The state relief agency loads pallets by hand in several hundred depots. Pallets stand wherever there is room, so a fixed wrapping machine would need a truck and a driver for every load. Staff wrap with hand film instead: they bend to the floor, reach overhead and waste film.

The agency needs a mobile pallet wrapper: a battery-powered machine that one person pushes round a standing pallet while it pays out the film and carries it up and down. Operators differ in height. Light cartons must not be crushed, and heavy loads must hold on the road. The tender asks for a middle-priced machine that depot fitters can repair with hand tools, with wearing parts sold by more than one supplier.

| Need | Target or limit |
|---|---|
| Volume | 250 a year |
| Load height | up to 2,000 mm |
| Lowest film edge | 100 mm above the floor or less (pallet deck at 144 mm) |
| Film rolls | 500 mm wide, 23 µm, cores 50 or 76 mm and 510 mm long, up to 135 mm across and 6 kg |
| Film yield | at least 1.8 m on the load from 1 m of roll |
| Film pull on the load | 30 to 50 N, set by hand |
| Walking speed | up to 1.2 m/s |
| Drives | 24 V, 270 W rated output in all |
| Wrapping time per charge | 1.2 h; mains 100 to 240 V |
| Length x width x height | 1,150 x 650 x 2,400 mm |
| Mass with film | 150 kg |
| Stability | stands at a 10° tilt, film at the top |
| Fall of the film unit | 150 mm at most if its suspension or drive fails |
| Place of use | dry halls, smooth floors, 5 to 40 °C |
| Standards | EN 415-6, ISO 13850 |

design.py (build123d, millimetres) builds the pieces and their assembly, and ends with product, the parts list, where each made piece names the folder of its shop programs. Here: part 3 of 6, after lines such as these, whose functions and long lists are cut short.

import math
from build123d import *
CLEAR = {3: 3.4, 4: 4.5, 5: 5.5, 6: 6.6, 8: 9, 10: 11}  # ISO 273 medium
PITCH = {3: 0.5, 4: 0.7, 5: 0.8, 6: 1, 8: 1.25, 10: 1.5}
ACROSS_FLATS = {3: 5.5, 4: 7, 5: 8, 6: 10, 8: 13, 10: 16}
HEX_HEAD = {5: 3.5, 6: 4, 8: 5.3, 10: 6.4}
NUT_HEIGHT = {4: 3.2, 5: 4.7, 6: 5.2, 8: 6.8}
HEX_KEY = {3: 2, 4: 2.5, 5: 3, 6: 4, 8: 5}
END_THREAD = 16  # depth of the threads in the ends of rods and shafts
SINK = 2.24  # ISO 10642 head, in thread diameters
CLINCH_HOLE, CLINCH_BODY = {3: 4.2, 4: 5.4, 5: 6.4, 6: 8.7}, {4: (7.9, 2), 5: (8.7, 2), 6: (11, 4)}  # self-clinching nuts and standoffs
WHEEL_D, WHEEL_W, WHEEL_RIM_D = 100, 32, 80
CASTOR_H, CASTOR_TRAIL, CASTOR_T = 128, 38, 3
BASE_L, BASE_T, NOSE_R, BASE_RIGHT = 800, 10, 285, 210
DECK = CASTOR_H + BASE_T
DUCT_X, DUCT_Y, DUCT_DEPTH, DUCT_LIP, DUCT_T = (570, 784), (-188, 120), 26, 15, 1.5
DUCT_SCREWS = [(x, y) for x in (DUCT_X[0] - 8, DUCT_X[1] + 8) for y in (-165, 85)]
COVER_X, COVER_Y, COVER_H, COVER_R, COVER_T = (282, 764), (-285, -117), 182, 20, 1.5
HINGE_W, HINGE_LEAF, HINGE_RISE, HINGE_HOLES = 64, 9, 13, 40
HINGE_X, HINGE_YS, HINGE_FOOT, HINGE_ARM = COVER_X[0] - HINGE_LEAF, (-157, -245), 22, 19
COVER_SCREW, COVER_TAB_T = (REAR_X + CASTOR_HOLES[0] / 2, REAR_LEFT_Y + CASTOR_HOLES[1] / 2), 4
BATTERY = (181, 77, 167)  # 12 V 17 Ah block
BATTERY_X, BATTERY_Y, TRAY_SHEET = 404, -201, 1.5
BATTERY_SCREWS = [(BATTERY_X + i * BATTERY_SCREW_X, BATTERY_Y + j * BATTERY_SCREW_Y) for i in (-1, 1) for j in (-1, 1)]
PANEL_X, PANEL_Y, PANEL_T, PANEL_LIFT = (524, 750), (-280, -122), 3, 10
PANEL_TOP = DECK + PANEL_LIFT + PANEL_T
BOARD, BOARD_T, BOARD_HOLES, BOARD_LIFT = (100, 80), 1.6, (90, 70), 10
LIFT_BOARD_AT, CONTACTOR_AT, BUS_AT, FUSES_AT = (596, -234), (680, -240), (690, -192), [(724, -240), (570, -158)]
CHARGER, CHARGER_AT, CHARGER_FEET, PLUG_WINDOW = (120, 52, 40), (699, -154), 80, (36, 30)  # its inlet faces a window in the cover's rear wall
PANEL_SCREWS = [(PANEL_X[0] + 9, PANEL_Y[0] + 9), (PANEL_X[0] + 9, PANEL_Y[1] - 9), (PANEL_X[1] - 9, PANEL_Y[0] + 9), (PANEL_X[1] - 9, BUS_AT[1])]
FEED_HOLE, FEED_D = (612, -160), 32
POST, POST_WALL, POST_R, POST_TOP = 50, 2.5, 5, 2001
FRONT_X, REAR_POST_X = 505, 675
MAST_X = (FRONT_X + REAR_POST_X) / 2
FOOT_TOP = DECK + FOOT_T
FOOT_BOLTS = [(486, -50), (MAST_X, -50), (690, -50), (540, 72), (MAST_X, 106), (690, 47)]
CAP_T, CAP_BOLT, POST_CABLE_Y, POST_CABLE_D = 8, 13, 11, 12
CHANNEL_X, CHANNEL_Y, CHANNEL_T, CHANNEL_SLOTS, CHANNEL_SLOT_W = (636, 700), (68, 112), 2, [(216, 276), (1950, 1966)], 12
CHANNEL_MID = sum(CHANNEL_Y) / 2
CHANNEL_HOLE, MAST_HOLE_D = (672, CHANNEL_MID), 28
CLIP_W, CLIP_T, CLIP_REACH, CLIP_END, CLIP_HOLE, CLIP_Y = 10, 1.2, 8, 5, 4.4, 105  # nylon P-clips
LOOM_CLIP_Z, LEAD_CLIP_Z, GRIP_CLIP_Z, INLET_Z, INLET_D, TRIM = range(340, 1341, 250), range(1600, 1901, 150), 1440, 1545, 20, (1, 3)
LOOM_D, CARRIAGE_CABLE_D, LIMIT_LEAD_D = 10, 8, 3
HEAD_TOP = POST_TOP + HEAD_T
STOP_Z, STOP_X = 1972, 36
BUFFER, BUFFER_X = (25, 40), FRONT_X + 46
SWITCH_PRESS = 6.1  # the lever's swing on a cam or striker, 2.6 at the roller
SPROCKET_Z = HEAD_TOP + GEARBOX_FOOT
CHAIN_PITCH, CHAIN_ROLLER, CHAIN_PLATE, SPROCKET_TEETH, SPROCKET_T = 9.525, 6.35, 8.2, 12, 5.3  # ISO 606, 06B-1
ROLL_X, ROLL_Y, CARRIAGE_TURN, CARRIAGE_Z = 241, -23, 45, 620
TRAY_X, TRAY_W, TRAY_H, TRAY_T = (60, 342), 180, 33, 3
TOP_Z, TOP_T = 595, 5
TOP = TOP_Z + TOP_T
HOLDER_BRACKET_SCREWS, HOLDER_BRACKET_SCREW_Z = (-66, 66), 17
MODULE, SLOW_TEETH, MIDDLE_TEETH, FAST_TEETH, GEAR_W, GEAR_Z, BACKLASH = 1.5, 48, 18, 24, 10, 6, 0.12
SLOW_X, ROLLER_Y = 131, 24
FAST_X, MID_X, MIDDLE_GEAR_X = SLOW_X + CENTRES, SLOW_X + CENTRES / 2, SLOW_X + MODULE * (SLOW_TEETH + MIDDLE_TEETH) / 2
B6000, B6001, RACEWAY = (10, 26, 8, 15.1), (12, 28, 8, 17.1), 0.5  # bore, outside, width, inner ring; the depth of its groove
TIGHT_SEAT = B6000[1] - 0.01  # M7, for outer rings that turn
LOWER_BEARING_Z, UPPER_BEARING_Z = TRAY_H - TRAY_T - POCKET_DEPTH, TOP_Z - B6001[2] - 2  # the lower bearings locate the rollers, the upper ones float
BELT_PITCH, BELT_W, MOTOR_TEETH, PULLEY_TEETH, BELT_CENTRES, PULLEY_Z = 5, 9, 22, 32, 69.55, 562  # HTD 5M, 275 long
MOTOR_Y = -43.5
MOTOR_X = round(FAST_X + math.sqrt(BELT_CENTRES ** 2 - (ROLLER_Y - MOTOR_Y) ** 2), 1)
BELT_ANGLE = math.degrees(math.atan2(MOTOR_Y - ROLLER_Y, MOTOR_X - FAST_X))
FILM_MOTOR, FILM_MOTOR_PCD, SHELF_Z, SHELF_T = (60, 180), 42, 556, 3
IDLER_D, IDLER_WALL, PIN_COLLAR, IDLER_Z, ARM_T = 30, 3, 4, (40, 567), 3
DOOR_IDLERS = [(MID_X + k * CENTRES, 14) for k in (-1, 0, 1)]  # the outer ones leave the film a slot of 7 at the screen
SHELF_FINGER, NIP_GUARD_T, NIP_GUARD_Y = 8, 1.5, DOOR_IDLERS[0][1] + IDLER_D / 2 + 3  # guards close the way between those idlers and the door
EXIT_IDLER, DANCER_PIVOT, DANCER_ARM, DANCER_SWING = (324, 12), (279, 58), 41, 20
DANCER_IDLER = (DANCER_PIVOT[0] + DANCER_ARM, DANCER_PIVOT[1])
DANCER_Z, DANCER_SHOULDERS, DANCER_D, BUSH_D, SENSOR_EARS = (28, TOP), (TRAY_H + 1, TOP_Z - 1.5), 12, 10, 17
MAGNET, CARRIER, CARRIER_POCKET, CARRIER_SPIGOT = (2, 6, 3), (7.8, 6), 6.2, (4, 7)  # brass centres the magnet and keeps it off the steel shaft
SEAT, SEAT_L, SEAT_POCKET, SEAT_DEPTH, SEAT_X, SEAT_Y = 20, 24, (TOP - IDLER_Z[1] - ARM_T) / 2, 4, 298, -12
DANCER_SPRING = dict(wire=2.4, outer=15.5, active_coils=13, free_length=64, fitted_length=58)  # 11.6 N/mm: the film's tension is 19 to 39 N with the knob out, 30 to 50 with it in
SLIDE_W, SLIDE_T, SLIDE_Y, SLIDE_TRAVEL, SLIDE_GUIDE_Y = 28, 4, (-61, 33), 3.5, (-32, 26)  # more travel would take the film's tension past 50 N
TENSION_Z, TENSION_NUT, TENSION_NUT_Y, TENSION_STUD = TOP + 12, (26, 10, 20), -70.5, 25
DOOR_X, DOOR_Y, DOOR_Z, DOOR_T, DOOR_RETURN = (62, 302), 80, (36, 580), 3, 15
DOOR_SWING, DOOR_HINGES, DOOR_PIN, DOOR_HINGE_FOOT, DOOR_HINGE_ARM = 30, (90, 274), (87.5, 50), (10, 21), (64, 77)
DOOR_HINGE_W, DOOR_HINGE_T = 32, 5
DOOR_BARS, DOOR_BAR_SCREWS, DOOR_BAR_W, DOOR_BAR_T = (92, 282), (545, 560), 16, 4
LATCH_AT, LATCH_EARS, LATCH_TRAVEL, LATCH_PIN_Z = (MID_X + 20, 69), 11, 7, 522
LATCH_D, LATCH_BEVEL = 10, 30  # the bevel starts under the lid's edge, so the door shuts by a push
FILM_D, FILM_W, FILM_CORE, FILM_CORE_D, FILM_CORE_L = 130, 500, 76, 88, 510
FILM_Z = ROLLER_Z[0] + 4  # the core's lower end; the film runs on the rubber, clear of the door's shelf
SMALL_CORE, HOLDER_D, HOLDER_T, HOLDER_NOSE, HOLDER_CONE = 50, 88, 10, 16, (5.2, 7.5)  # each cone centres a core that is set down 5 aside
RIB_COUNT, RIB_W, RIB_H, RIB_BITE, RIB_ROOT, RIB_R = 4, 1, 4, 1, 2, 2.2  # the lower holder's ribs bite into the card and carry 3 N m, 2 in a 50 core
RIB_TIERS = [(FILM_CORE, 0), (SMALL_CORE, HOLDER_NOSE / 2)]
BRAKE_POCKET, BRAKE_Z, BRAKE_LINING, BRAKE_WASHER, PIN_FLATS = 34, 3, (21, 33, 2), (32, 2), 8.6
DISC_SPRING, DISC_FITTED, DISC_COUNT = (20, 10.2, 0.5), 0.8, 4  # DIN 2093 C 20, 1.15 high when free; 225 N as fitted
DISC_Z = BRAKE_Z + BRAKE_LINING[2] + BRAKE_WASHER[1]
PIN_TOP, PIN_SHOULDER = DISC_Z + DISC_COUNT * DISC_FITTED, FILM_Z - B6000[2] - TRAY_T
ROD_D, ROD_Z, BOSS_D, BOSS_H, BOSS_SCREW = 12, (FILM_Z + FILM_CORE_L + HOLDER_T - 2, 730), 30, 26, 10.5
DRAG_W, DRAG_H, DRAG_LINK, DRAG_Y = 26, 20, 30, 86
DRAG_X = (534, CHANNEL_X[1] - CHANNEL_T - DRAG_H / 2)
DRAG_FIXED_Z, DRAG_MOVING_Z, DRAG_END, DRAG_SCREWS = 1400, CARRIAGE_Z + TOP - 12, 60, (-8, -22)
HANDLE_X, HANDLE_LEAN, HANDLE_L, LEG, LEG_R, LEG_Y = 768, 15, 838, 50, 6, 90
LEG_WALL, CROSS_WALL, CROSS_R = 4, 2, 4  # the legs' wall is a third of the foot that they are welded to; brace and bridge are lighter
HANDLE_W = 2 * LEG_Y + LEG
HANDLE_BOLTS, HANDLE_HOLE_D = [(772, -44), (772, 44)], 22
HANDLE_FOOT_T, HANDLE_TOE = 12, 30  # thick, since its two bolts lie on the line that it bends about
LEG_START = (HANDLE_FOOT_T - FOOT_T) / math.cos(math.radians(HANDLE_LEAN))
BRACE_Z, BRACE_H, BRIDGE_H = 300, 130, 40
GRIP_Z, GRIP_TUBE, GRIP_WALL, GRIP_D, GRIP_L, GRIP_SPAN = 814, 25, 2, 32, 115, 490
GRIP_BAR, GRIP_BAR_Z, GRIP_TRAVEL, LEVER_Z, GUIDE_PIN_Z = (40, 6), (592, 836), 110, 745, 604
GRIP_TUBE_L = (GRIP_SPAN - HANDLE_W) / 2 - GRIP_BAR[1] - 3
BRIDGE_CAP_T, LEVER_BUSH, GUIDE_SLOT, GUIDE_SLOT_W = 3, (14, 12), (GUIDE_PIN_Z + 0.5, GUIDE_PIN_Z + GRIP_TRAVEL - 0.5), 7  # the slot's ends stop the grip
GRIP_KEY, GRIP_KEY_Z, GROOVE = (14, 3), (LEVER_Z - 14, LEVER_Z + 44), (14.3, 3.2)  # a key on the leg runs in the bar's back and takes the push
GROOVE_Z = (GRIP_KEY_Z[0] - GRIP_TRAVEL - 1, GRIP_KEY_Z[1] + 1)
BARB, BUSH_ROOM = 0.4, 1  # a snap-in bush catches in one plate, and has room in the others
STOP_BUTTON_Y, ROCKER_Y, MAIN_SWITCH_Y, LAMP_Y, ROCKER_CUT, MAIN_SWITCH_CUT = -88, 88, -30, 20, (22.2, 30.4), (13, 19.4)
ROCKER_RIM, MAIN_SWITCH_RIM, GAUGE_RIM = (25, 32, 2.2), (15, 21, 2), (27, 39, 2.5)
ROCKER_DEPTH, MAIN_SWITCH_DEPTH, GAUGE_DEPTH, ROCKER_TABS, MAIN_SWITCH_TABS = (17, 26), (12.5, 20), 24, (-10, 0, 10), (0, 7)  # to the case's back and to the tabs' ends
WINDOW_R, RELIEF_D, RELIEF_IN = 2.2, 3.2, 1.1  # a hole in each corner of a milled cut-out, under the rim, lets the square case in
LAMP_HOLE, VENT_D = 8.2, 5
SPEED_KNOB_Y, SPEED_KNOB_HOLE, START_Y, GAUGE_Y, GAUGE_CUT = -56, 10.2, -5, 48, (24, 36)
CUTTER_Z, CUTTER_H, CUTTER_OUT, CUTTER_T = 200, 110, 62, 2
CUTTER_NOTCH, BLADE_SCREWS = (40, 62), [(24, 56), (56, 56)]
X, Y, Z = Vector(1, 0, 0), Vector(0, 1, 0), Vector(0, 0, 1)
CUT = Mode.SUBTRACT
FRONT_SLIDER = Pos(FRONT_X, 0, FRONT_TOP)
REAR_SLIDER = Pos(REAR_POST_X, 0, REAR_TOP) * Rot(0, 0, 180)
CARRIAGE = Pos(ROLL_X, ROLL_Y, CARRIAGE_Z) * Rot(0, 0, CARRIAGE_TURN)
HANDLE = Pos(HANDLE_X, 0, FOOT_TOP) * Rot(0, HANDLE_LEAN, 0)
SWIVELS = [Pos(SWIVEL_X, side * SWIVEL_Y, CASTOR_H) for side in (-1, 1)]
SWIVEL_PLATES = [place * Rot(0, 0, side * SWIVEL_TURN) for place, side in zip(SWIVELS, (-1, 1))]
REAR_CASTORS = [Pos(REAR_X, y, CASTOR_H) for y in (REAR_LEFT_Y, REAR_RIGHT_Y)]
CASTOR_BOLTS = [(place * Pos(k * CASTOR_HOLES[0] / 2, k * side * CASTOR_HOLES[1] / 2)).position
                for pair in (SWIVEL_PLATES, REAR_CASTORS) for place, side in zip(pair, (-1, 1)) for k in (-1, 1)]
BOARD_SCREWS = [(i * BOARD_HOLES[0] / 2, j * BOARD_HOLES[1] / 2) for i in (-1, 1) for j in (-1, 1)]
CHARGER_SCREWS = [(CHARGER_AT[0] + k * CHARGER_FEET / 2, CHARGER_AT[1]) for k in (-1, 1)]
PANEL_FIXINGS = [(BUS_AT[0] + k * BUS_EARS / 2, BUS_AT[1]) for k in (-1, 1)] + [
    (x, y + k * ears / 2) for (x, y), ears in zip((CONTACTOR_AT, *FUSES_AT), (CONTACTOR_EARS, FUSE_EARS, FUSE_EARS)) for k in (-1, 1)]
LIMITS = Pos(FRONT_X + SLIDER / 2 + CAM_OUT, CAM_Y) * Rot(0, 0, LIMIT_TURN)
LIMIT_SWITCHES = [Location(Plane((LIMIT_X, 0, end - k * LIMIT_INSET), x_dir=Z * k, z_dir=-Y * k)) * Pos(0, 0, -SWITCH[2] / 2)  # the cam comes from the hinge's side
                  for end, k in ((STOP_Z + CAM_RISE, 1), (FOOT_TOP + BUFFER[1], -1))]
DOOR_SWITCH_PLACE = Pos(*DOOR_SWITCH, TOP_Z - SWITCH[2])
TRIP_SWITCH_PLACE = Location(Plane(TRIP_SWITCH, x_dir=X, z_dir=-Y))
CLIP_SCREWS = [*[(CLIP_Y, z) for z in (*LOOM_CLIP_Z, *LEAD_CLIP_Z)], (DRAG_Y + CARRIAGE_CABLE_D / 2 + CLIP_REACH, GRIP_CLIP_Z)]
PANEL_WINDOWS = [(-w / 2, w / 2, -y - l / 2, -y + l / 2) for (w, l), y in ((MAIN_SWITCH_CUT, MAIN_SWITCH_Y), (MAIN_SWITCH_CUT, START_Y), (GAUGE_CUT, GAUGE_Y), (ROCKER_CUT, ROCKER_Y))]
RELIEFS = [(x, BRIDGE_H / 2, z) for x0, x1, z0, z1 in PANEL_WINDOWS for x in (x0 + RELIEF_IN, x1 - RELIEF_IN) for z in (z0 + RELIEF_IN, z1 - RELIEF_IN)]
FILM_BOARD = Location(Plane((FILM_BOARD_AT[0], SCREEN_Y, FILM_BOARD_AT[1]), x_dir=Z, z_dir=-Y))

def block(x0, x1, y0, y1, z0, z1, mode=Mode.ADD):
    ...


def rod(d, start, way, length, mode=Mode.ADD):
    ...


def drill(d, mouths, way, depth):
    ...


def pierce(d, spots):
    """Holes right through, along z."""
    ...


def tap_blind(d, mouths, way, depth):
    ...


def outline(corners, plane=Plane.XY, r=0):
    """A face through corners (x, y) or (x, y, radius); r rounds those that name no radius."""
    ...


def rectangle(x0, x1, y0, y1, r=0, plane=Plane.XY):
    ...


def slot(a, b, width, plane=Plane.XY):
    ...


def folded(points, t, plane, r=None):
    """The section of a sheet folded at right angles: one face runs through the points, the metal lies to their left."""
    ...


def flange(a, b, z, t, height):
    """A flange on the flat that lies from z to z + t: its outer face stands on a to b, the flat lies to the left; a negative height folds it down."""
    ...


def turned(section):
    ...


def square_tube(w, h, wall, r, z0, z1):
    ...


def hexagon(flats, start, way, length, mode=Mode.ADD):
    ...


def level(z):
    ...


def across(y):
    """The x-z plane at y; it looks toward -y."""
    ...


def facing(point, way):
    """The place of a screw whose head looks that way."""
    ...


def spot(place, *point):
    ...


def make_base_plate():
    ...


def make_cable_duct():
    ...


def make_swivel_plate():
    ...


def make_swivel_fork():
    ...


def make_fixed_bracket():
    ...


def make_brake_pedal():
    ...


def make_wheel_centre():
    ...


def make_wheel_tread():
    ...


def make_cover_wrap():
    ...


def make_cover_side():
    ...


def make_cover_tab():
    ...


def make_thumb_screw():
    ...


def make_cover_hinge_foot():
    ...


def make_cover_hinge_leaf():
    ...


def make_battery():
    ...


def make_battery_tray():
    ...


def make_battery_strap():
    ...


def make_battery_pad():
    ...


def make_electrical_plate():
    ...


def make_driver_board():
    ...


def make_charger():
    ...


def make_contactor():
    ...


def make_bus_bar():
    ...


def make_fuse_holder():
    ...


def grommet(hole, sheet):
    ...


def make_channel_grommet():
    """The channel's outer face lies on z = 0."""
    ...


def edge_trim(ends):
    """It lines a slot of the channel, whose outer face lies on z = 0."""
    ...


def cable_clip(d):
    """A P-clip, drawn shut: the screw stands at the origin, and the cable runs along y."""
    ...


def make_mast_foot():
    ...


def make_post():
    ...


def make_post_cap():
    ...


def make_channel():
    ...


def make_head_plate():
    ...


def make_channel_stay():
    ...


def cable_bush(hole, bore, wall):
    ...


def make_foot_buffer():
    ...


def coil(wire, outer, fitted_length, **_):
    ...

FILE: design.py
def make_door_shelf():
    face, root, w = DOOR_Y - DOOR_T, 56, SHELF_FINGER
    fingers = [corner for x, y in DOOR_IDLERS for corner in ((x - w, root, 4), (x - w, y - w, 7), (x + w, y - w, 7), (x + w, root, 4))]
    with BuildPart() as shelf:
        extrude(outline([(DOOR_IDLERS[0][0] - w, face), *fingers[1:-1], (DOOR_IDLERS[-1][0] + w, face)]), ARM_T)
        pierce(CLEAR[5], DOOR_IDLERS)
        extrude(slot(LATCH_AT, (LATCH_AT[0], root), LATCH_D + 1), ARM_T, mode=CUT)
        pierce(CLEAR[4], [(LATCH_AT[0] + k * LATCH_EARS, LATCH_AT[1]) for k in (-1, 1)])
    return shelf.part


def make_nip_guard():
    with BuildPart() as guard:
        extrude(rectangle(NIP_GUARD_Y, DOOR_Y - DOOR_T, *IDLER_Z), NIP_GUARD_T)
    return guard.part


def make_door_bar():
    with BuildPart() as bar:
        extrude(rectangle(-DOOR_BAR_W / 2, DOOR_BAR_W / 2, DOOR_BAR_SCREWS[0] - 8, TOP, 2), DOOR_BAR_T)
        pierce(CLEAR[4], [(0, z) for z in DOOR_BAR_SCREWS])
    return bar.part


def make_door_hinge_foot():
    (y, z), face, half, t = DOOR_PIN, TRAY_W / 2, DOOR_HINGE_W / 2, DOOR_HINGE_T
    with BuildPart() as foot:
        block(-half, half, face, face + t, 3, z - 8)
        for x in (-half, half / 2):
            block(x, x + half / 2, face, face + t, z - 8, z)
            rod(13, (x, y, z), X, half / 2)
        for x in (-half - t, half):  # the open door lies on these ears
            ear = Plane((x, y, z), x_dir=Y.rotate(Axis.X, -DOOR_SWING), z_dir=X)
            extrude(outline([(DOOR_Y - y, 0), (-3, -6), (7, -4), (0, 20), (DOOR_Y - y, 20)], ear), t)
        rod(6, (-half, y, z), X, DOOR_HINGE_W)
        drill(CLEAR[5], [(0, face, h) for h in DOOR_HINGE_FOOT], Y, t)
    return foot.part


def make_door_hinge_leaf():
    (y, z), half, knuckle, t = DOOR_PIN, DOOR_HINGE_W / 2 - 0.2, DOOR_HINGE_W / 4 - 0.2, DOOR_HINGE_T
    with BuildPart() as leaf:
        block(-half, half, DOOR_Y, DOOR_Y + t, z + 8, z + 34)
        block(-knuckle, knuckle, DOOR_Y, DOOR_Y + t, z, z + 8)
        rod(13, (-knuckle, y, z), X, 2 * knuckle)
        drill(6.1, [(-knuckle, y, z)], X, 2 * knuckle)
        drill(CLEAR[5], [(0, DOOR_Y, h) for h in DOOR_HINGE_ARM], Y, t)
    return leaf.part


def make_latch_body():
    with BuildPart() as body:
        block(-16, 16, -8, 8, LATCH_PIN_Z - 22, IDLER_Z[1])
        drill(LATCH_D + 0.2, [(0, 0, IDLER_Z[1])], -Z, IDLER_Z[1] - LATCH_PIN_Z + 6 + LATCH_TRAVEL)
        extrude(slot((0, LATCH_PIN_Z - LATCH_TRAVEL), (0, LATCH_PIN_Z), 6.1, across(8)), 8, mode=CUT)
        drill(4, [(k * LATCH_EARS, 0, IDLER_Z[1]) for k in (-1, 1)], -Z, 10)
    return body.part


def make_latch_bolt():
    r = LATCH_D / 2
    with BuildPart() as bolt:
        rod(LATCH_D, (0, 0, LATCH_PIN_Z - 6), Z, TOP - LATCH_PIN_Z + 6)
        split(bisect_by=Plane((0, -r, TOP_Z - 1), z_dir=Z.rotate(Axis.X, LATCH_BEVEL)), keep=Keep.BOTTOM)
        rod(6, (0, 0, LATCH_PIN_Z), Y, 15)
    return bolt.part


def make_dancer_shaft():
    (z0, z1), (low, high), r = DANCER_Z, DANCER_SHOULDERS, DANCER_D / 2
    with BuildPart() as shaft:
        turned([(0, z0), (3.5, z0), (3.97, z0 + 0.5), (3.97, low), (r, low), (r, high), (3.97, high), (3.97, z1 - 0.5), (3.5, z1), (0, z1)])
        d, depth = CARRIER_SPIGOT[0], CARRIER_SPIGOT[1] + 1
        drill(d, [(0, 0, z0)], Z, depth)
        with Locations((0, 0, z0 + depth)):
            Cone(d / 2, 0, 0.3 * d, align=(Align.CENTER, Align.CENTER, Align.MIN), mode=CUT)
    return shaft.part


def make_magnet_carrier():
    """Its shoulder lies on z = 0."""
    (d, length), (spigot, reach), pocket = CARRIER, CARRIER_SPIGOT, CARRIER_POCKET / 2
    r, floor = spigot / 2 - 0.03, MAGNET[2] - length
    with BuildPart() as carrier:
        turned([(0, floor), (pocket, floor), (pocket, -length), (d / 2, -length), (d / 2, 0), (r, 0), (r, reach - 0.3), (r - 0.3, reach), (0, reach)])
    return carrier.part


def make_dancer_arm():
    with BuildPart() as arm:
        extrude(slot((0, 0), (DANCER_ARM, 0), 18), ARM_T)
        pierce(DANCER_D + 0.2, [(0, 0)])
        pierce(CLEAR[5], [(SEAT_X - DANCER_PIVOT[0], 0), (DANCER_ARM, 0)])
    return arm.part


def make_bush():
    with BuildPart() as bush:
        turned([(4, 1), (7.5, 1), (7.5, 0), (5.03, 0), (5.03, -4.5), (4, -4.5)])
    return bush.part


def make_dancer_sensor():
    with BuildPart() as sensor:
        rod(24, (0, 0, 0), -Z, 15)
        extrude(slot((-SENSOR_EARS, 0), (SENSOR_EARS, 0), 9), -3)
        drill(11, [(0, 0, 0)], -Z, 9)
        pierce(CLEAR[3], [(-SENSOR_EARS, 0), (SENSOR_EARS, 0)])
    return sensor.part


def make_spring_seat():
    with BuildPart() as seat:
        block(-SEAT / 2, SEAT / 2, -SEAT / 2, SEAT / 2, 0, SEAT_L)
        pierce(5, [(0, 0)])
        drill(DANCER_SPRING["outer"] + 0.5, [(0, -SEAT / 2, SEAT_POCKET)], Y, SEAT_DEPTH)
    return seat.part


def make_dancer_spring():
    return coil(**DANCER_SPRING)


def make_tension_slide():
    with BuildPart() as slide:
        extrude(folded([(SLIDE_Y[0], 20), (SLIDE_Y[0], 0), (SLIDE_Y[1], 0)], SLIDE_T, Plane.YZ.offset(-SLIDE_W / 2)), SLIDE_W)
        pierce(CLEAR[5], [(0, SEAT_Y)])
        for y in SLIDE_GUIDE_Y:
            extrude(slot((0, y - SLIDE_TRAVEL + 0.15), (0, y - 0.15), 5.3), SLIDE_T, mode=CUT)
    return slide.part


def make_tension_nut():
    w, t, h = TENSION_NUT
    with BuildPart() as nut:
        block(-w / 2, w / 2, -t / 2, t / 2, 0, h)
        drill(6, [(0, -t / 2, TENSION_Z - TOP)], Y, t)
        tap_blind(4, [(-8, 0, 0), (8, 0, 0)], Z, 8)
    return nut.part


def star_knob(stud):
    """32 across, M6; the stud's tip lies at the origin."""
    with BuildPart() as knob:
        turned([(0, 0), (3, 0), (3, stud), (6, stud), (7, stud + 9), (16, stud + 9, 2), (16, stud + 21, 4), (0, stud + 21)])
        with PolarLocations(19, 7):
            Cylinder(5, 4 * (stud + 21), mode=CUT)
    return knob.part


# ---------------------------------------------------------------- film roll

def rib_line(core, z):
    """Radius and height along a rib of the lower holder, for a core that stands at z."""
    r = core / 2 - 0.1
    return [(core / 2 + RIB_BITE, z), (r, z + RIB_H), (r - HOLDER_CONE[0], z + HOLDER_NOSE / 2)]


def rib_plan(core):
    """What the mill leaves of the cone for that core."""
    root = core / 2 - RIB_ROOT
    with BuildSketch(mode=Mode.PRIVATE) as plan:
        Circle(root)
        with PolarLocations(root, RIB_COUNT):
            Rectangle(2 * (RIB_ROOT + RIB_BITE + 1), RIB_W)
        fillet([v for v in plan.vertices() if Vector(v).length < root + 0.1], RIB_R)
    return plan.sketch


def make_film_roll():
    with BuildPart() as roll:
        rod(FILM_CORE_D, (0, 0, 0), Z, FILM_CORE_L)
        rod(FILM_D, (0, 0, (FILM_CORE_L - FILM_W) / 2), Z, FILM_W)
        pierce(FILM_CORE, [(0, 0)])
        for k in range(RIB_COUNT):  # the dents that the holder's ribs press into the card
            extrude(outline([(FILM_CORE / 2 - 0.1, 0), *rib_line(FILM_CORE, 0)[:2]], Plane.XZ).rotate(Axis.Z, 360 * k / RIB_COUNT), RIB_W / 2, both=True, mode=CUT)
    return roll.part


def turned_holder(cones):
    """The roll's end lies on z = 0."""
    r, seat, back, pocket = HOLDER_D / 2, TIGHT_SEAT / 2, -B6000[2], BRAKE_POCKET / 2
    turned([(15, -HOLDER_T), (r - 5, -HOLDER_T), (r, 5 - HOLDER_T), (r, 0), *cones,
            (pocket, HOLDER_NOSE), (pocket, BRAKE_Z), (10, BRAKE_Z), (10, 0), (seat, 0), (seat, back + 0.4), (seat + 0.4, back), (15, back)])


def roll_holder_blank():
    with BuildPart() as blank:
        turned_holder([point for core, z in RIB_TIERS for point in rib_line(core, z)])
    return blank.part


def make_roll_holder():
    """The lower one, which is braked."""
    with BuildPart() as ribbed:
        add(roll_holder_blank())
        for core, z in RIB_TIERS:
            with BuildSketch(level(z)):
                Circle(HOLDER_D / 2)
                add(rib_plan(core), mode=CUT)
            extrude(amount=HOLDER_NOSE / 2, mode=CUT)
    return ribbed.part


def make_upper_roll_holder():
    (run, rise), big, small = HOLDER_CONE, FILM_CORE / 2 - 0.1, SMALL_CORE / 2 - 0.1
    with BuildPart() as plain:
        turned_holder([(big, 0), (big - run, rise), (small, HOLDER_NOSE - rise), (small - run, HOLDER_NOSE)])
    return plain.part


def make_roll_pin():
    r, shoulder = B6000[0] / 2, PIN_SHOULDER
    top = shoulder + B6000[2] + PIN_TOP
    with BuildPart() as pin:
        turned([(0, 0), (11.5, 0), (12, 0.5), (12, shoulder - 6), (7, shoulder - 4), (7, shoulder), (r, shoulder), (r, top - 0.3), (r - 0.3, top), (0, top)])
        tap_blind(6, [(0, 0, 0)], Z, END_THREAD)
        tap_blind(6, [(0, 0, top)], -Z, END_THREAD)
        for side in (-1, 1):  # flats that keep the brake's washer still
            block(-r, r, side * PIN_FLATS / 2, side * r, top - PIN_TOP + BRAKE_Z, top, CUT)
    return pin.part


def make_roll_brake_washer():
    d, t = BRAKE_WASHER
    with BuildPart() as washer:
        with BuildSketch(mode=Mode.PRIVATE) as hole:
            Circle(B6000[0] / 2 + 0.15)
            Rectangle(d, PIN_FLATS + 0.3, mode=Mode.INTERSECT)
        rod(d, (0, 0, 0), Z, t)
        extrude(hole.sketch, t, mode=CUT)
    return washer.part

def make_disc_spring():
    outside, bore, t = DISC_SPRING
    with BuildPart() as disc:
        turned([(outside / 2, 0), (outside / 2, t), (bore / 2, DISC_FITTED), (bore / 2, DISC_FITTED - t)])
    return disc.part


def make_holder_bracket():
    x, half = TRAY_X[0], TRAY_W / 2 - 8
    with BuildPart() as bracket:
        extrude(outline([(x - 2 * TRAY_T, -half), (x - 2 * TRAY_T, half), (x - 16, half, 5), (-36, 0, 24), (x - 16, -half, 5)]), TRAY_T)
        flange((x, -half), (x, half), 0, TRAY_T, TRAY_H - 4)
        pierce(CLEAR[6], [(0, 0)])
        drill(CLEAR[6], [(x, y, HOLDER_BRACKET_SCREW_Z) for y in HOLDER_BRACKET_SCREWS], -X, TRAY_T)
    return bracket.part


def make_clamp_rod():
    r, length, seat = B6000[0] / 2, ROD_Z[1] - ROD_Z[0], B6000[2] - 0.3
    with BuildPart() as bar:
        turned([(0, -seat), (r - 0.5, -seat), (r, 0.5 - seat), (r, 0), (ROD_D / 2, 0), (ROD_D / 2, length - 0.5), (ROD_D / 2 - 0.5, length), (0, length)])
        tap_blind(6, [(0, 0, -seat)], Z, END_THREAD)
        tap_blind(6, [(0, 0, length)], -Z, END_THREAD)
    return bar.part


def make_clamp_boss():
    r, bore = BOSS_D / 2, ROD_D / 2 + 0.05
    with BuildPart() as boss:
        turned([(bore + 0.5, 0), (r - 0.3, 0), (r, 0.3), (r, BOSS_H - 1), (r - 1, BOSS_H), (bore + 0.5, BOSS_H), (bore, BOSS_H - 0.5), (bore, 0.5)])
        drill(6, [(-r, 0, BOSS_H / 2 + 4)], X, r)
        tap_blind(4, [(0, k * BOSS_SCREW, 0) for k in (-1, 1)], Z, 8)
    return boss.part


def make_ball_knob():
    with BuildPart() as knob:
        with Locations((0, 0, 8)):
            Sphere(10)
        split(bisect_by=Plane.XY)
        rod(6, (0, 0, 0), -Z, 10)
    return knob.part


# ---------------------------------------------------------------- handle

def make_handle_foot():
    with BuildPart() as foot:
        extrude(rectangle(-HANDLE_TOE, BASE_L - HANDLE_X, -HANDLE_W / 2, HANDLE_W / 2, 3), HANDLE_FOOT_T)
        pierce(CLEAR[10], [(x - HANDLE_X, y) for x, y in HANDLE_BOLTS])
        pierce(HANDLE_HOLE_D + 2 * BUSH_ROOM, [(0, -LEG_Y), (0, LEG_Y)])
    return foot.part


def handle_leg():
    square_tube(LEG, LEG, LEG_WALL, LEG_R, -LEG, HANDLE_L - BRIDGE_H)
    split(bisect_by=Plane((0, 0, LEG_START), z_dir=Z.rotate(Axis.Y, -HANDLE_LEAN)))


def make_left_handle_leg():
    with BuildPart() as leg:
        handle_leg()
        drill(LEVER_BUSH[0] + 0.1, [(0, -LEG / 2, LEVER_Z)], Y, LEG_WALL)
        extrude(slot((0, GUIDE_SLOT[0]), (0, GUIDE_SLOT[1]), GUIDE_SLOT_W, across(LEG_WALL - LEG / 2)), LEG_WALL, mode=CUT)
    return leg.part


def make_right_handle_leg():
    with BuildPart() as leg:
        handle_leg()
    return leg.part


def make_handle_brace():
    with BuildPart() as brace:
        square_tube(LEG, BRACE_H, CROSS_WALL, CROSS_R, LEG / 2 - LEG_Y, LEG_Y - LEG / 2)
        drill(VENT_D, [(0, -BRACE_H / 2, 0)], Y, CROSS_WALL)  # vent
    return brace.part


def make_handle_bridge():
    """It lies along z, with the controls toward +y; z runs toward the left grip."""
    with BuildPart() as bridge:
        square_tube(LEG, BRIDGE_H, CROSS_WALL, CROSS_R, -HANDLE_W / 2, HANDLE_W / 2)
        drill(22.3, [(0, BRIDGE_H / 2, -STOP_BUTTON_Y)], -Y, CROSS_WALL)  # IEC 60947-5-1 panel hole
        drill(LAMP_HOLE, [(0, BRIDGE_H / 2, -LAMP_Y)], -Y, CROSS_WALL)
        drill(SPEED_KNOB_HOLE, [(0, BRIDGE_H / 2, -SPEED_KNOB_Y)], -Y, CROSS_WALL)
        for window in PANEL_WINDOWS:
            extrude(rectangle(*window, WINDOW_R, across(BRIDGE_H / 2)), CROSS_WALL, mode=CUT)
        drill(RELIEF_D, RELIEFS, -Y, CROSS_WALL)
        drill(36, [(0, -BRIDGE_H / 2, k * LEG_Y) for k in (-1, 1)], Y, CROSS_WALL)
    return bridge.part


def make_bridge_cap():
    with BuildPart() as cap:
        extrude(rectangle(-LEG / 2, LEG / 2, -BRIDGE_H / 2, BRIDGE_H / 2, CROSS_R), BRIDGE_CAP_T)
        pierce(8.5, [(0, GRIP_Z - HANDLE_L + BRIDGE_H / 2)])  # vent
    return cap.part


def make_tube_plug():
    w, h, r = [size - CROSS_WALL + 0.04 for size in (LEG / 2, BRIDGE_H / 2, CROSS_R)]  # its ribs, 0.5 over the bore, lie folded back
    with BuildPart() as plug:
        extrude(rectangle(-w, w, -h, h, r), 7)
        extrude(rectangle(2 - w, w - 2, 2 - h, h - 2, 1, level(2)), 5, mode=CUT)
    return plug.part


def make_lever_bush():
    with BuildPart() as bush:
        rod(LEVER_BUSH[0], (0, 0, 0), Z, LEVER_BUSH[1])
        pierce(8, [(0, 0)])
    return bush.part


def make_grip_key():
    w, t = GRIP_KEY
    with BuildPart() as key:
        extrude(slot(*[(0, z) for z in GRIP_KEY_Z], w), t)
        pierce(CLEAR[8], [(0, LEVER_Z)])
        pierce(7, [(0, z) for z in GRIP_KEY_Z])  # for plug welds
    return key.part


def make_grip_bar():
    w, t = GRIP_BAR
    with BuildPart() as bar:
        extrude(rectangle(-w / 2, w / 2, *GRIP_BAR_Z, 6), t)
        extrude(slot((0, LEVER_Z - GRIP_TRAVEL - 1), (0, LEVER_Z + 1), CLEAR[8]), t, mode=CUT)
        extrude(slot(*[(0, z) for z in GROOVE_Z], GROOVE[0]), GROOVE[1], mode=CUT)
        pierce(6, [(0, GUIDE_PIN_Z)])
        pierce(8.5, [(0, GRIP_Z)])
    return bar.part


def make_grip_tube():
    return sleeve(GRIP_TUBE - 2 * GRIP_WALL, GRIP_TUBE, GRIP_TUBE_L)


def make_grip():
    r = GRIP_D / 2
    with BuildPart() as grip:
        ribs = [point for z in range(16, GRIP_L - 12, 14) for point in ((r, z), (r - 0.8, z + 2), (r, z + 4))]
        bore = GRIP_TUBE / 2 - 0.4  # it is stretched onto the tube
        turned([(bore, 0), (r + 2, 0, 1), (r + 2, 5, 1), (r, 7), *ribs, (r, GRIP_L, 7), (0, GRIP_L), (0, GRIP_L - 3), (bore, GRIP_L - 3)])
    return grip.part


def make_clamp_lever():
    with BuildPart() as lever:
        turned([(0, -20), (4, -20), (4, 0), (7, 0), (7, 8), (10, 10), (10, 32, 4), (0, 32)])
        extrude(outline([(6, 16), (78, 40, 3), (78, 48, 3), (6, 30)], across(5.5)), 11)
    return lever.part


def make_stop_button_body():
    with BuildPart() as body:
        turned([(0, -40), (10.5, -40), (10.5, -14), (11, -14), (11, 0), (17, 0), (17, 6), (15, 11), (9.1, 11), (9.1, 4), (0, 4)])
    return body.part


def make_stop_button_head():
    with BuildPart() as head:
        turned([(0, 9), (9, 9), (9, 16), (15, 16), (16, 28), (20, 30), (20, 37, 3), (0, 39)])
    return head.part


def snap_in_case(cut, rim, depth):
    w, l = cut
    block(0.15 - w / 2, w / 2 - 0.15, 0.25 - l / 2, l / 2 - 0.25, -depth, 0)
    for k in (-1, 1):  # snap wings
        extrude(outline([(k * (l / 2 - 1), -CROSS_WALL - 0.1), (k * (l / 2 + BARB), -CROSS_WALL - 0.1), (k * (l / 2 - 1), -10)], Plane.YZ), 3, both=True)
    extrude(rectangle(-rim[0] / 2, rim[0] / 2, -rim[1] / 2, rim[1] / 2, 0.5), rim[2])


def panel_switch(cut, rim, depths, tabs):
    w, l = cut
    with BuildPart() as frame:
        snap_in_case(cut, rim, depths[0])
        block(2 - w / 2, w / 2 - 2, 2 - l / 2, l / 2 - 2, -6, rim[2], CUT)
        rod(2, (1 - w / 2, 0, 1), X, w - 2)
        for y in tabs:
            block(-2.4, 2.4, y - 0.4, y + 0.4, -depths[1], -depths[0])
    return frame.part


def make_battery_gauge():
    w, l = GAUGE_CUT
    with BuildPart() as gauge:
        snap_in_case(GAUGE_CUT, GAUGE_RIM, GAUGE_DEPTH)
        block(-4, 4, 4 - l / 2, l / 2 - 4, 2, 2.5, CUT)  # its bar of lamps
    return gauge.part


def make_speed_control():
    with BuildPart() as body:
        turned([(0, -14), (4, -14), (4, -8), (5, -8), (5, 0), (7.5, 0), (7.5, 1), (2.05, 1), (2.05, -5), (0, -5)])
    return body.part


def make_speed_knob():
    with BuildPart() as knob:
        turned([(0, -4.8), (2, -4.8), (2, 1.2), (8, 1.2), (8, 8, 1), (0, 8)])
        block(-8, -2, -0.5, 0.5, 7.5, 8, CUT)
    return knob.part


def make_speed_control_nut():
    with BuildPart() as body:
        hexagon(12, (0, 0, 0), -Z, 2.5)
        pierce(10, [(0, 0)])
    return body.part


def panel_rocker(cut):
    w, l = cut[0] / 2 - 2.2, cut[1] / 2 - 3
    with BuildPart() as key:
        extrude(outline([(-l, -2), (l, -2), (l, 8, 1), (0, 5.5, 10), (-l, 8, 1)], Plane.YZ.offset(-w)), 2 * w)
        drill(2.1, [(-w, 0, 1)], X, 2 * w)
    return key.part


def make_charge_lamp():
    with BuildPart() as lamp:
        turned([(0, -18), (4, -18), (4, -6), (4.5, -CROSS_WALL - 0.1), (4, -CROSS_WALL - 0.1), (4, 0), (5.5, 0), (5.5, 3, 2), (0, 3)])
    return lamp.part


def make_cutter_bracket():
    """The origin lies on the leg's outer face at its rear edge; the film is drawn down into the notch."""
    t, (y, z) = CUTTER_T, CUTTER_NOTCH
    with BuildPart() as bracket:
        extrude(folded([(-32, 0), (0, 0), (0, CUTTER_OUT + 4)], t, Plane.XY), CUTTER_H)
        extrude(outline([(y - 14, CUTTER_H), (y - 2.5, z + 22), (y - 2.5, z, 2), (y + 2.5, z, 2), (y + 2.5, z + 22), (y + 14, CUTTER_H)], Plane.YZ), -t, mode=CUT)
        extrude(outline([(20, 0), (CUTTER_OUT + 4, 0), (CUTTER_OUT + 4, 42)], Plane.YZ), -t, mode=CUT)
        drill(CLINCH_HOLE[4], [(0, a, b) for a, b in BLADE_SCREWS], -X, t)
    return bracket.part


def make_blade():
    (a, z), (b, _) = BLADE_SCREWS
    with BuildPart() as blade:
        extrude(outline([(0, z - 6), (0.6, z - 6), (0.6, z + 11), (0, z + 14)], across(b + 6)), b - a + 12)
        drill(CLEAR[4], [(0, y, h) for y, h in BLADE_SCREWS], X, 1)
    return blade.part


# ---------------------------------------------------------------- standard parts

def sleeve(bore, outside, length):
    with BuildPart() as tube:
        rod(outside, (0, 0, 0), Z, length)
        if bore:
            pierce(bore, [(0, 0)])
    return tube.part


def hex_bolt(d, length):
    with BuildPart() as bolt:
        hexagon(ACROSS_FLATS[d], (0, 0, 0), Z, HEX_HEAD[d])
        rod(d, (0, 0, 0), -Z, length)
    return bolt.part


def socket_screw(d, length, head, top):
    with BuildPart() as screw:
        turned([(0, -length), (d / 2, -length), *head, (0, top)])
        hexagon(HEX_KEY[d], (0, 0, top), -Z, 0.35 * d, CUT)
    return screw.part


def button_screw(d, length):
    r, h = (5.25 if d == 6 else 0.95 * d), 0.55 * d
    return socket_screw(d, length, [(d / 2, 0), (r, 0), (r, 0.15 * h), (0.8 * r, 0.65 * h), (0.45 * r, h)], h)


def cap_screw(d, length):
    r = {3: 2.75, 4: 3.5, 5: 4.25, 6: 5, 8: 6.5}[d]
    return socket_screw(d, length, [(d / 2, 0), (r, 0), (r, d)], d)


def flat_screw(d, length):
    return socket_screw(d, length, [(d / 2, (1 - SINK) * d / 2), (SINK * d / 2, 0)], 0)


def set_screw(d, length):
    return sleeve(0, d, length)


def shoulder_screw(shoulder, thread):
    return socket_screw(4, thread, [(2, 0), (2.5, 0), (2.5, shoulder), (4.5, shoulder), (4.5, shoulder + 4)], shoulder + 4)


def nut(d):
    with BuildPart() as body:
        hexagon(ACROSS_FLATS[d], (0, 0, 0), Z, NUT_HEIGHT[d])
        pierce(d, [(0, 0)])
    return body.part


def clinch_nut(d):
    shank, (body, height) = CLINCH_HOLE[d], CLINCH_BODY[d]
    with BuildPart() as clinch:
        turned([(d / 2, -0.9), (shank / 2, -0.9), (shank / 2, 0), (body / 2, 0), (body / 2, height), (d / 2, height)])
    return clinch.part


def spring_pin(d, length):
    with BuildPart() as pin:
        rod(d + 0.02, (0, 0, 0), Z, length)  # as fitted; free, it is 0.6 over the hole
        pierce(d - 3, [(0, 0)])
        block(0, d, -0.5, 0.5, 0, length, CUT)
    return pin.part


def parallel_key(size, length):
    with BuildPart() as key:
        extrude(slot((0, (size - length) / 2), (0, (length - size) / 2), size, Plane.XZ), -size)
    return key.part


def raceway(r, w, half):
    return [(r, w / 2 - half), (r - RACEWAY, w / 2 - half), (r - RACEWAY, w / 2 + half), (r, w / 2 + half)]


def inner_ring(bearing):
    with BuildPart() as ring:
        bore, r, w = bearing[0] / 2, bearing[3] / 2, bearing[2]
        turned([(bore, 0), (r, 0), *raceway(r, w, 1), (r, w), (bore, w)])
    return ring.part


def outer_ring(bearing):
    """With the row of balls, which runs in the inner ring's groove."""
    with BuildPart() as ring:
        bore, r, w = bearing[3] / 2 + 0.05, bearing[1] / 2, bearing[2]
        turned([(bore, 0.3), (r - 2, 0.3), (r - 2, 0), (r, 0), (r, w), (r - 2, w), (r - 2, w - 0.3), (bore, w - 0.3), *raceway(bore, w, 0.95)[::-1]])
    return ring.part


# ---------------------------------------------------------------- places

FLIP = Rot(180, 0, 0)
SLIDERS = (FRONT_SLIDER, REAR_SLIDER)
SWIVEL_WHEELS = [place * Pos(CASTOR_TRAIL, 0, WHEEL_D / 2 - CASTOR_H) * Rot(90, 0, 0) for place in SWIVELS]
REAR_WHEELS = [place * Pos(0, 0, WHEEL_D / 2 - CASTOR_H) * Rot(90, 0, 0) for place in REAR_CASTORS]
COVER_HINGES = [Pos(HINGE_X, y, DECK + HINGE_RISE) for y in HINGE_YS]
STRAPS = [Pos(BATTERY_X, BATTERY_Y, DECK + TRAY_SHEET) * Rot(0, 0, turn) for turn in (0, 180)]
BATTERIES = [place * Pos(0, -BATTERY[1] / 2) for place in STRAPS]
BOARDS = [Pos(*LIFT_BOARD_AT, PANEL_TOP - PANEL_T), CARRIAGE * FILM_BOARD]
LIFT_SHAFT = Location(Plane((MAST_X, SPROCKET_T / 2, SPROCKET_Z), x_dir=X, z_dir=-Y))
STOP_SCREWS = [Pos(x, 0, STOP_Z + HEX_HEAD[6] + 3) * FLIP for x in (FRONT_X + STOP_X, REAR_POST_X - STOP_X)]
SWITCHES = [*[LIMITS * place for place in LIMIT_SWITCHES], CARRIAGE * DOOR_SWITCH_PLACE, CARRIAGE * TRIP_SWITCH_PLACE]
SWITCH_JOINTS = [("upper limit", "frame", 0), ("lower limit", "frame", 0), ("door switch", "lift", SWITCH_PRESS), ("trip switch", "lift", SWITCH_PRESS)]  # and how far each is pressed
CHANNEL_BACK = Location(Plane((CHANNEL_X[1], CHANNEL_MID, 0), x_dir=Z, z_dir=-X))
CLIPS = [Location(Plane((CHANNEL_X[1] - CHANNEL_T * (way is not X), y, z), x_dir=-Y, z_dir=way)) for (y, z), way in zip(CLIP_SCREWS, [X] * (len(CLIP_SCREWS) - 1) + [-X])]  # the last lies inside
ROLLERS = [CARRIAGE * Pos(x, ROLLER_Y) for x in (SLOW_X, FAST_X)]
MIDDLE_GEAR = CARRIAGE * Pos(MIDDLE_GEAR_X, ROLLER_Y, GEAR_Z + 0.1) * Rot(0, 0, 180 / MIDDLE_TEETH)
ROLLER_BEARINGS = [place * Pos(0, 0, z) for z in (LOWER_BEARING_Z, UPPER_BEARING_Z) for place in ROLLERS]
FILM_MOTOR_PLACE = CARRIAGE * Pos(MOTOR_X, MOTOR_Y, SHELF_Z)
MOTOR_PULLEY, ROLLER_PULLEY = CARRIAGE * Pos(MOTOR_X, MOTOR_Y, PULLEY_Z), ROLLERS[1] * Pos(0, 0, PULLEY_Z)
BELT = CARRIAGE * Pos(FAST_X, ROLLER_Y, PULLEY_Z + 8.5) * Rot(0, 0, BELT_ANGLE)
IDLERS = [(at, IDLER_Z) for at in (*DOOR_IDLERS, DANCER_IDLER)] + [(EXIT_IDLER, (TRAY_H, TOP_Z))]
IDLER_ENDS = [end for at, (low, high) in IDLERS for end in (CARRIAGE * Pos(*at, low), CARRIAGE * Pos(*at, high) * FLIP)]
HOLDERS = [CARRIAGE * Pos(0, 0, FILM_Z), CARRIAGE * Pos(0, 0, FILM_Z + FILM_CORE_L) * FLIP]
DISCS = [HOLDERS[0] * Pos(0, 0, DISC_Z + k * DISC_FITTED) * (Pos() if k % 2 else Pos(0, 0, DISC_FITTED) * FLIP) for k in range(DISC_COUNT)]
HOLDER_WASHERS = [HOLDERS[0] * Pos(0, 0, PIN_TOP), HOLDERS[1]]
NIP_GUARDS = [CARRIAGE * Location(Plane.YZ.offset(x)) for x in (DOOR_IDLERS[0][0] - SHELF_FINGER, DOOR_IDLERS[-1][0] + SHELF_FINGER - NIP_GUARD_T)]
HANDLE_TOP = HANDLE * Pos(0, 0, HANDLE_L)
BRIDGE = HANDLE * Location(Plane((0, 0, HANDLE_L - BRIDGE_H / 2), x_dir=X, z_dir=-Y))
GRIP_TUBES = [HANDLE * facing((0, side * (HANDLE_W / 2 + t), GRIP_Z), Y * side) for side, t in ((-1, GRIP_BAR[1]), (1, BRIDGE_CAP_T))]
LEVER = HANDLE * Location(Plane((0, -HANDLE_W / 2 - GRIP_BAR[1], LEVER_Z), x_dir=(-Z).rotate(Axis.Y, -HANDLE_LEAN), z_dir=-Y))
CUTTER = HANDLE * Pos(LEG / 2, HANDLE_W / 2, CUTTER_Z)
DRAG_ENDS = [Pos(DRAG_X[0], DRAG_Y, DRAG_MOVING_Z), Pos(DRAG_X[1], DRAG_Y, DRAG_FIXED_Z) * Rot(0, 0, 180)]
ALONG, DOORWARD = X.rotate(Axis.Z, CARRIAGE_TURN), Y.rotate(Axis.Z, CARRIAGE_TURN)
UP_HANDLE, BEHIND_HANDLE = Z.rotate(Axis.Y, HANDLE_LEAN), X.rotate(Axis.Y, HANDLE_LEAN)


def copies(part, places):
    return [place * part for place in places]


def screws(part, points, way, frame=Pos()):
    return [frame * facing(point, way) * part for point in points]


def each(name, *numbers):
    """The names of copies: each("Pin", 3) is Pin-1 to Pin-3, each("Pin", 4, 6) is Pin-4 to Pin-6."""
    return [f"{name}-{k}" for k in range(numbers[0] if len(numbers) > 1 else 1, numbers[-1] + 1)]


def one(*names):
    return [f"{name}-1" for name in names]


def made(name, material, finish, **more):
    return {name: {"folder": name.lower().replace(" ", "_"), "material": material, "finish": finish, **more}}


def unit(name, material, finish, grams, *threads):
    return {"bought": name, "material": material, "finish": finish, "grams": grams, **({"threads": list(threads)} if threads else {})}


def thread(male, d, start, way, length, pitch=None):
    return {"male": male, "d": d, "pitch": pitch or PITCH[d], "from": list(start), "to": list(Vector(start) + way * length)}


def put(names, way=None, travel=40, **more):
    return {"put": names.split("|") if isinstance(names, str) else names, **({"from": list(way), "travel": travel} if way else {}), **more}


def group(name, steps, way, travel):
    return [{"group": name, "steps": steps}, put([f"@{name}"], way, travel)]


def joint(name, kind, on, at, axis, limits=None, **more):
    return {"name": name, "type": kind, "on": on, "moves": name, "at": list(at), "axis": list(axis), **({"range": list(limits)} if limits else {}), **more}


def run(body, corners, bend, frame=Pos()):
    """A cable's way through corners, each rounded with that radius."""
    points = [spot(frame, *corner) for corner in corners]
    ways = [(b - a).normalized() for a, b in zip(points, points[1:])]
    marks = [(points[0], ways[0])]
    for k, point in enumerate(points[1:-1]):
        room = [(point - points[n]).length * (0.95 if n in (0, len(ways)) else 0.49) for n in (k, k + 2)]
        reach = min(bend * math.tan(math.radians(ways[k].get_angle(ways[k + 1])) / 2), *room)
        marks += [(point - ways[k] * reach, ways[k]), (point + ways[k + 1] * reach, ways[k + 1])]
    return [[body, list(point), list(way)] for point, way in (*marks, (points[-1], ways[-1]))]


def cable(d, finish, *runs):
    return {"d": d, "finish": finish, "through": [mark for marks in runs for mark in marks]}


def lead(d, colour, corners, body="frame", frame=Pos()):
    return cable(d, f"{colour} plastic", run(body, corners, 3 * d, frame))


def over(a, b, z):
    """Up from a, across at the height z, and down to b."""
    return [a, (a[0], a[1], z), (b[0], b[1], z), b]


def plug(board, at, offset, out=10.2):
    """A pole of one of a board's plugs, or a point that far out from it."""
    return tuple(spot(board, at[0], at[1] + offset, BOARD_LIFT + BOARD_T + out))


def ducted(start, z, lane, end):
    """From a terminal under the cover, down its lane in the grommet, along the duct and up through the base."""
    x, y, floor = FEED_HOLE[0] + lane[0], FEED_HOLE[1] + lane[1], CASTOR_H - DUCT_DEPTH + 7
    return [*over(start, (x, y, floor), z), (*end, floor), (*end, FOOT_TOP + 20)]


def up_handle(*corners):
    return [tuple(spot(HANDLE, *corner)) for corner in corners]


if __name__ == "__main__":
    m3x6, m3x14 = button_screw(3, 6), cap_screw(3, 14)
    m4x6, m4x8, m4x10, m4x12 = (button_screw(4, length) for length in (6, 8, 10, 12))
    m5x8, m5x10, m5x12, m5x20 = (button_screw(5, length) for length in (8, 10, 12, 20))
    m6x12, m6x16 = button_screw(6, 12), button_screw(6, 16)
    m6x16_hex, m8x16, m10x16 = hex_bolt(6, 16), hex_bolt(8, 16), hex_bolt(10, 16)
    m4_clinch, m5_clinch, m6_clinch = (clinch_nut(d) for d in (4, 5, 6))
    wheel_centre, wheel_tread, m6_nut, m6_washer = make_wheel_centre(), make_wheel_tread(), nut(6), sleeve(6.4, 18, 1.6)
    fuse_holder, small_switch, small_rocker = make_fuse_holder(), panel_switch(MAIN_SWITCH_CUT, MAIN_SWITCH_RIM, MAIN_SWITCH_DEPTH, MAIN_SWITCH_TABS), panel_rocker(MAIN_SWITCH_CUT)
    assembly = Compound(children=[
        make_base_plate(),  # Base plate-1
        Pos(0, 0, CASTOR_H) * make_cable_duct(),  # Cable duct-1
        *screws(m5x10, [(*p, CASTOR_H - DUCT_T) for p in DUCT_SCREWS], -Z),  # Duct screw, thread lock
        *copies(make_swivel_plate(), SWIVEL_PLATES),  # Swivel castor plate
        *copies(make_swivel_fork(), SWIVELS),  # Swivel castor fork
        *copies(wheel_centre, SWIVEL_WHEELS),  # Front wheel
        *copies(wheel_tread, SWIVEL_WHEELS),  # Front tread
        *copies(make_fixed_bracket(), REAR_CASTORS),  # Fixed castor bracket
        *copies(wheel_centre, REAR_WHEELS),  # Rear wheel
        *copies(wheel_tread, REAR_WHEELS),  # Rear tread
        REAR_CASTORS[0] * make_brake_pedal(),  # Brake pedal-1
        *screws(cap_screw(8, 12), [p - Z * CASTOR_T for p in CASTOR_BOLTS], -Z),  # Castor bolt, thread lock

        Pos(0, 0, DECK) * make_cover_wrap(),  # Cover wrap-1
        *copies(make_cover_side(), [Pos(0, 0, DECK) * Location(across(y)) for y in (COVER_Y[0] + COVER_T, COVER_Y[1])]),  # Cover side
        Pos(*COVER_SCREW, DECK) * make_cover_tab(),  # Cover tab-1
        Pos(*COVER_SCREW, DECK + COVER_TAB_T) * make_thumb_screw(),  # Cover thumb screw-1
        *copies(make_cover_hinge_foot(), COVER_HINGES),  # Cover hinge foot
        *copies(make_cover_hinge_leaf(), COVER_HINGES),  # Cover hinge leaf
        *screws(flat_screw(6, 16), [spot(p, -HINGE_FOOT, k * HINGE_HOLES / 2, HINGE_LEAF - HINGE_RISE) for p in COVER_HINGES for k in (-1, 1)], Z),  # Hinge foot screw
        *screws(flat_screw(6, 20), [spot(p, 0, k * HINGE_HOLES / 2, HINGE_ARM) for p in COVER_HINGES for k in (-1, 1)], -X),  # Hinge leaf screw
        *screws(m6_nut, [spot(p, HINGE_LEAF + COVER_T, k * HINGE_HOLES / 2, HINGE_ARM) for p in COVER_HINGES for k in (-1, 1)], X),  # Hinge nut
        Pos(BATTERY_X, BATTERY_Y, DECK) * make_battery_tray(),  # Battery tray-1
        *copies(make_battery(), BATTERIES),  # Battery
        *copies(make_battery_strap(), STRAPS),  # Battery strap
        *copies(make_battery_pad(), STRAPS),  # Battery pad
        *screws(m6x12, [(*p, DECK + 2 * TRAY_SHEET) for p in BATTERY_SCREWS], Z),  # Strap screw, thread lock
        *copies(sleeve(5.3, 10, PANEL_LIFT), [Pos(*p, DECK) for p in PANEL_SCREWS]),  # Plate spacer
        Pos(0, 0, DECK + PANEL_LIFT) * make_electrical_plate(),  # Electrical plate-1
        *screws(m5x20, [(*p, PANEL_TOP) for p in PANEL_SCREWS], Z),  # Plate screw
        Pos(*FEED_HOLE, DECK + PANEL_LIFT) * grommet(FEED_D - 2, PANEL_T),  # Grommet-1
        facing((*FEED_HOLE, CASTOR_H), -Z) * cable_bush(FEED_D, FEED_D - 4, BASE_T),  # Feed cable bush-1
        *screws(m4_clinch, [(*p, PANEL_TOP - PANEL_T) for p in PANEL_FIXINGS], -Z),  # Plate clinch nut
        Pos(*CHARGER_AT, PANEL_TOP) * make_charger(),  # Charger-1
        *screws(m4x8, [(*p, PANEL_TOP - PANEL_T) for p in CHARGER_SCREWS], -Z),  # Charger screw, nylon patch
        Pos(*CONTACTOR_AT, PANEL_TOP) * make_contactor(),  # Contactor-1
        Pos(*FUSES_AT[0], PANEL_TOP) * fuse_holder,  # Fuse block-1
        Pos(*FUSES_AT[1], PANEL_TOP) * fuse_holder,  # Branch fuse block-1
        Pos(*BUS_AT, PANEL_TOP) * make_bus_bar(),  # Bus bar-1
        *screws(m4x8, [(*p, PANEL_TOP + 2) for p in PANEL_FIXINGS], Z),  # Component screw, nylon patch
        *copies(sleeve(3, CLINCH_HOLE[3], BOARD_LIFT), [place * Pos(*p) for place in BOARDS for p in BOARD_SCREWS]),  # Board standoff
        *copies(make_driver_board(), [place * Pos(0, 0, BOARD_LIFT) for place in BOARDS]),  # Driver board
        *copies(m3x6, [place * Pos(*p, BOARD_LIFT + BOARD_T) for place in BOARDS for p in BOARD_SCREWS]),  # Board screw, thread lock

        Pos(0, 0, DECK) * make_mast_foot(),  # Mast foot-1
        *copies(make_post(), [Pos(FRONT_X, 0, FOOT_TOP), Pos(REAR_POST_X, 0, FOOT_TOP) * Rot(0, 0, 180)]),  # Post
        *copies(make_post_cap(), [Pos(x, 0, POST_TOP - CAP_T) for x in (FRONT_X, REAR_POST_X)]),  # Post cap
        Pos(CHANNEL_X[1], CHANNEL_MID) * Rot(0, 0, 90) * make_channel(),  # Channel-1

        CHANNEL_BACK * edge_trim(CHANNEL_SLOTS[0]),  # Foot slot trim-1
        CHANNEL_BACK * edge_trim(CHANNEL_SLOTS[1]),  # Head slot trim-1
        CHANNEL_BACK * Pos(INLET_Z, 0) * FLIP * make_channel_grommet(),  # Channel grommet-1
        *copies(cable_clip(LOOM_D), CLIPS[:len(LOOM_CLIP_Z)]),  # Loom clip
        *copies(cable_clip(LIMIT_LEAD_D), CLIPS[len(LOOM_CLIP_Z):-1]),  # Lead clip
        CLIPS[-1] * cable_clip(CARRIAGE_CABLE_D),  # Carriage cable clip-1
        *copies(m4x8, [place * Pos(0, 0, 2 * CLIP_T) for place in CLIPS]),  # Clip screw, nylon patch
        *copies(m4_clinch, [place * Pos(0, 0, -CHANNEL_T) * FLIP for place in CLIPS]),  # Channel clinch nut
        *screws(m10x16, [(*p, FOOT_TOP) for p in FOOT_BOLTS], Z),  # Mast bolt, thread lock
        *screws(cable_bush(MAST_HOLE_D, MAST_HOLE_D - 4, BASE_T), [(REAR_POST_X, 0, CASTOR_H), (*CHANNEL_HOLE, CASTOR_H)], -Z),  # Mast cable bush
        Pos(BUFFER_X, 0, FOOT_TOP) * make_foot_buffer(),  # Foot buffer-1
        Pos(0, 0, POST_TOP) * make_head_plate(),  # Head plate-1
        Pos(REAR_POST_X, 0, HEAD_TOP) * make_channel_stay(),  # Channel stay-1
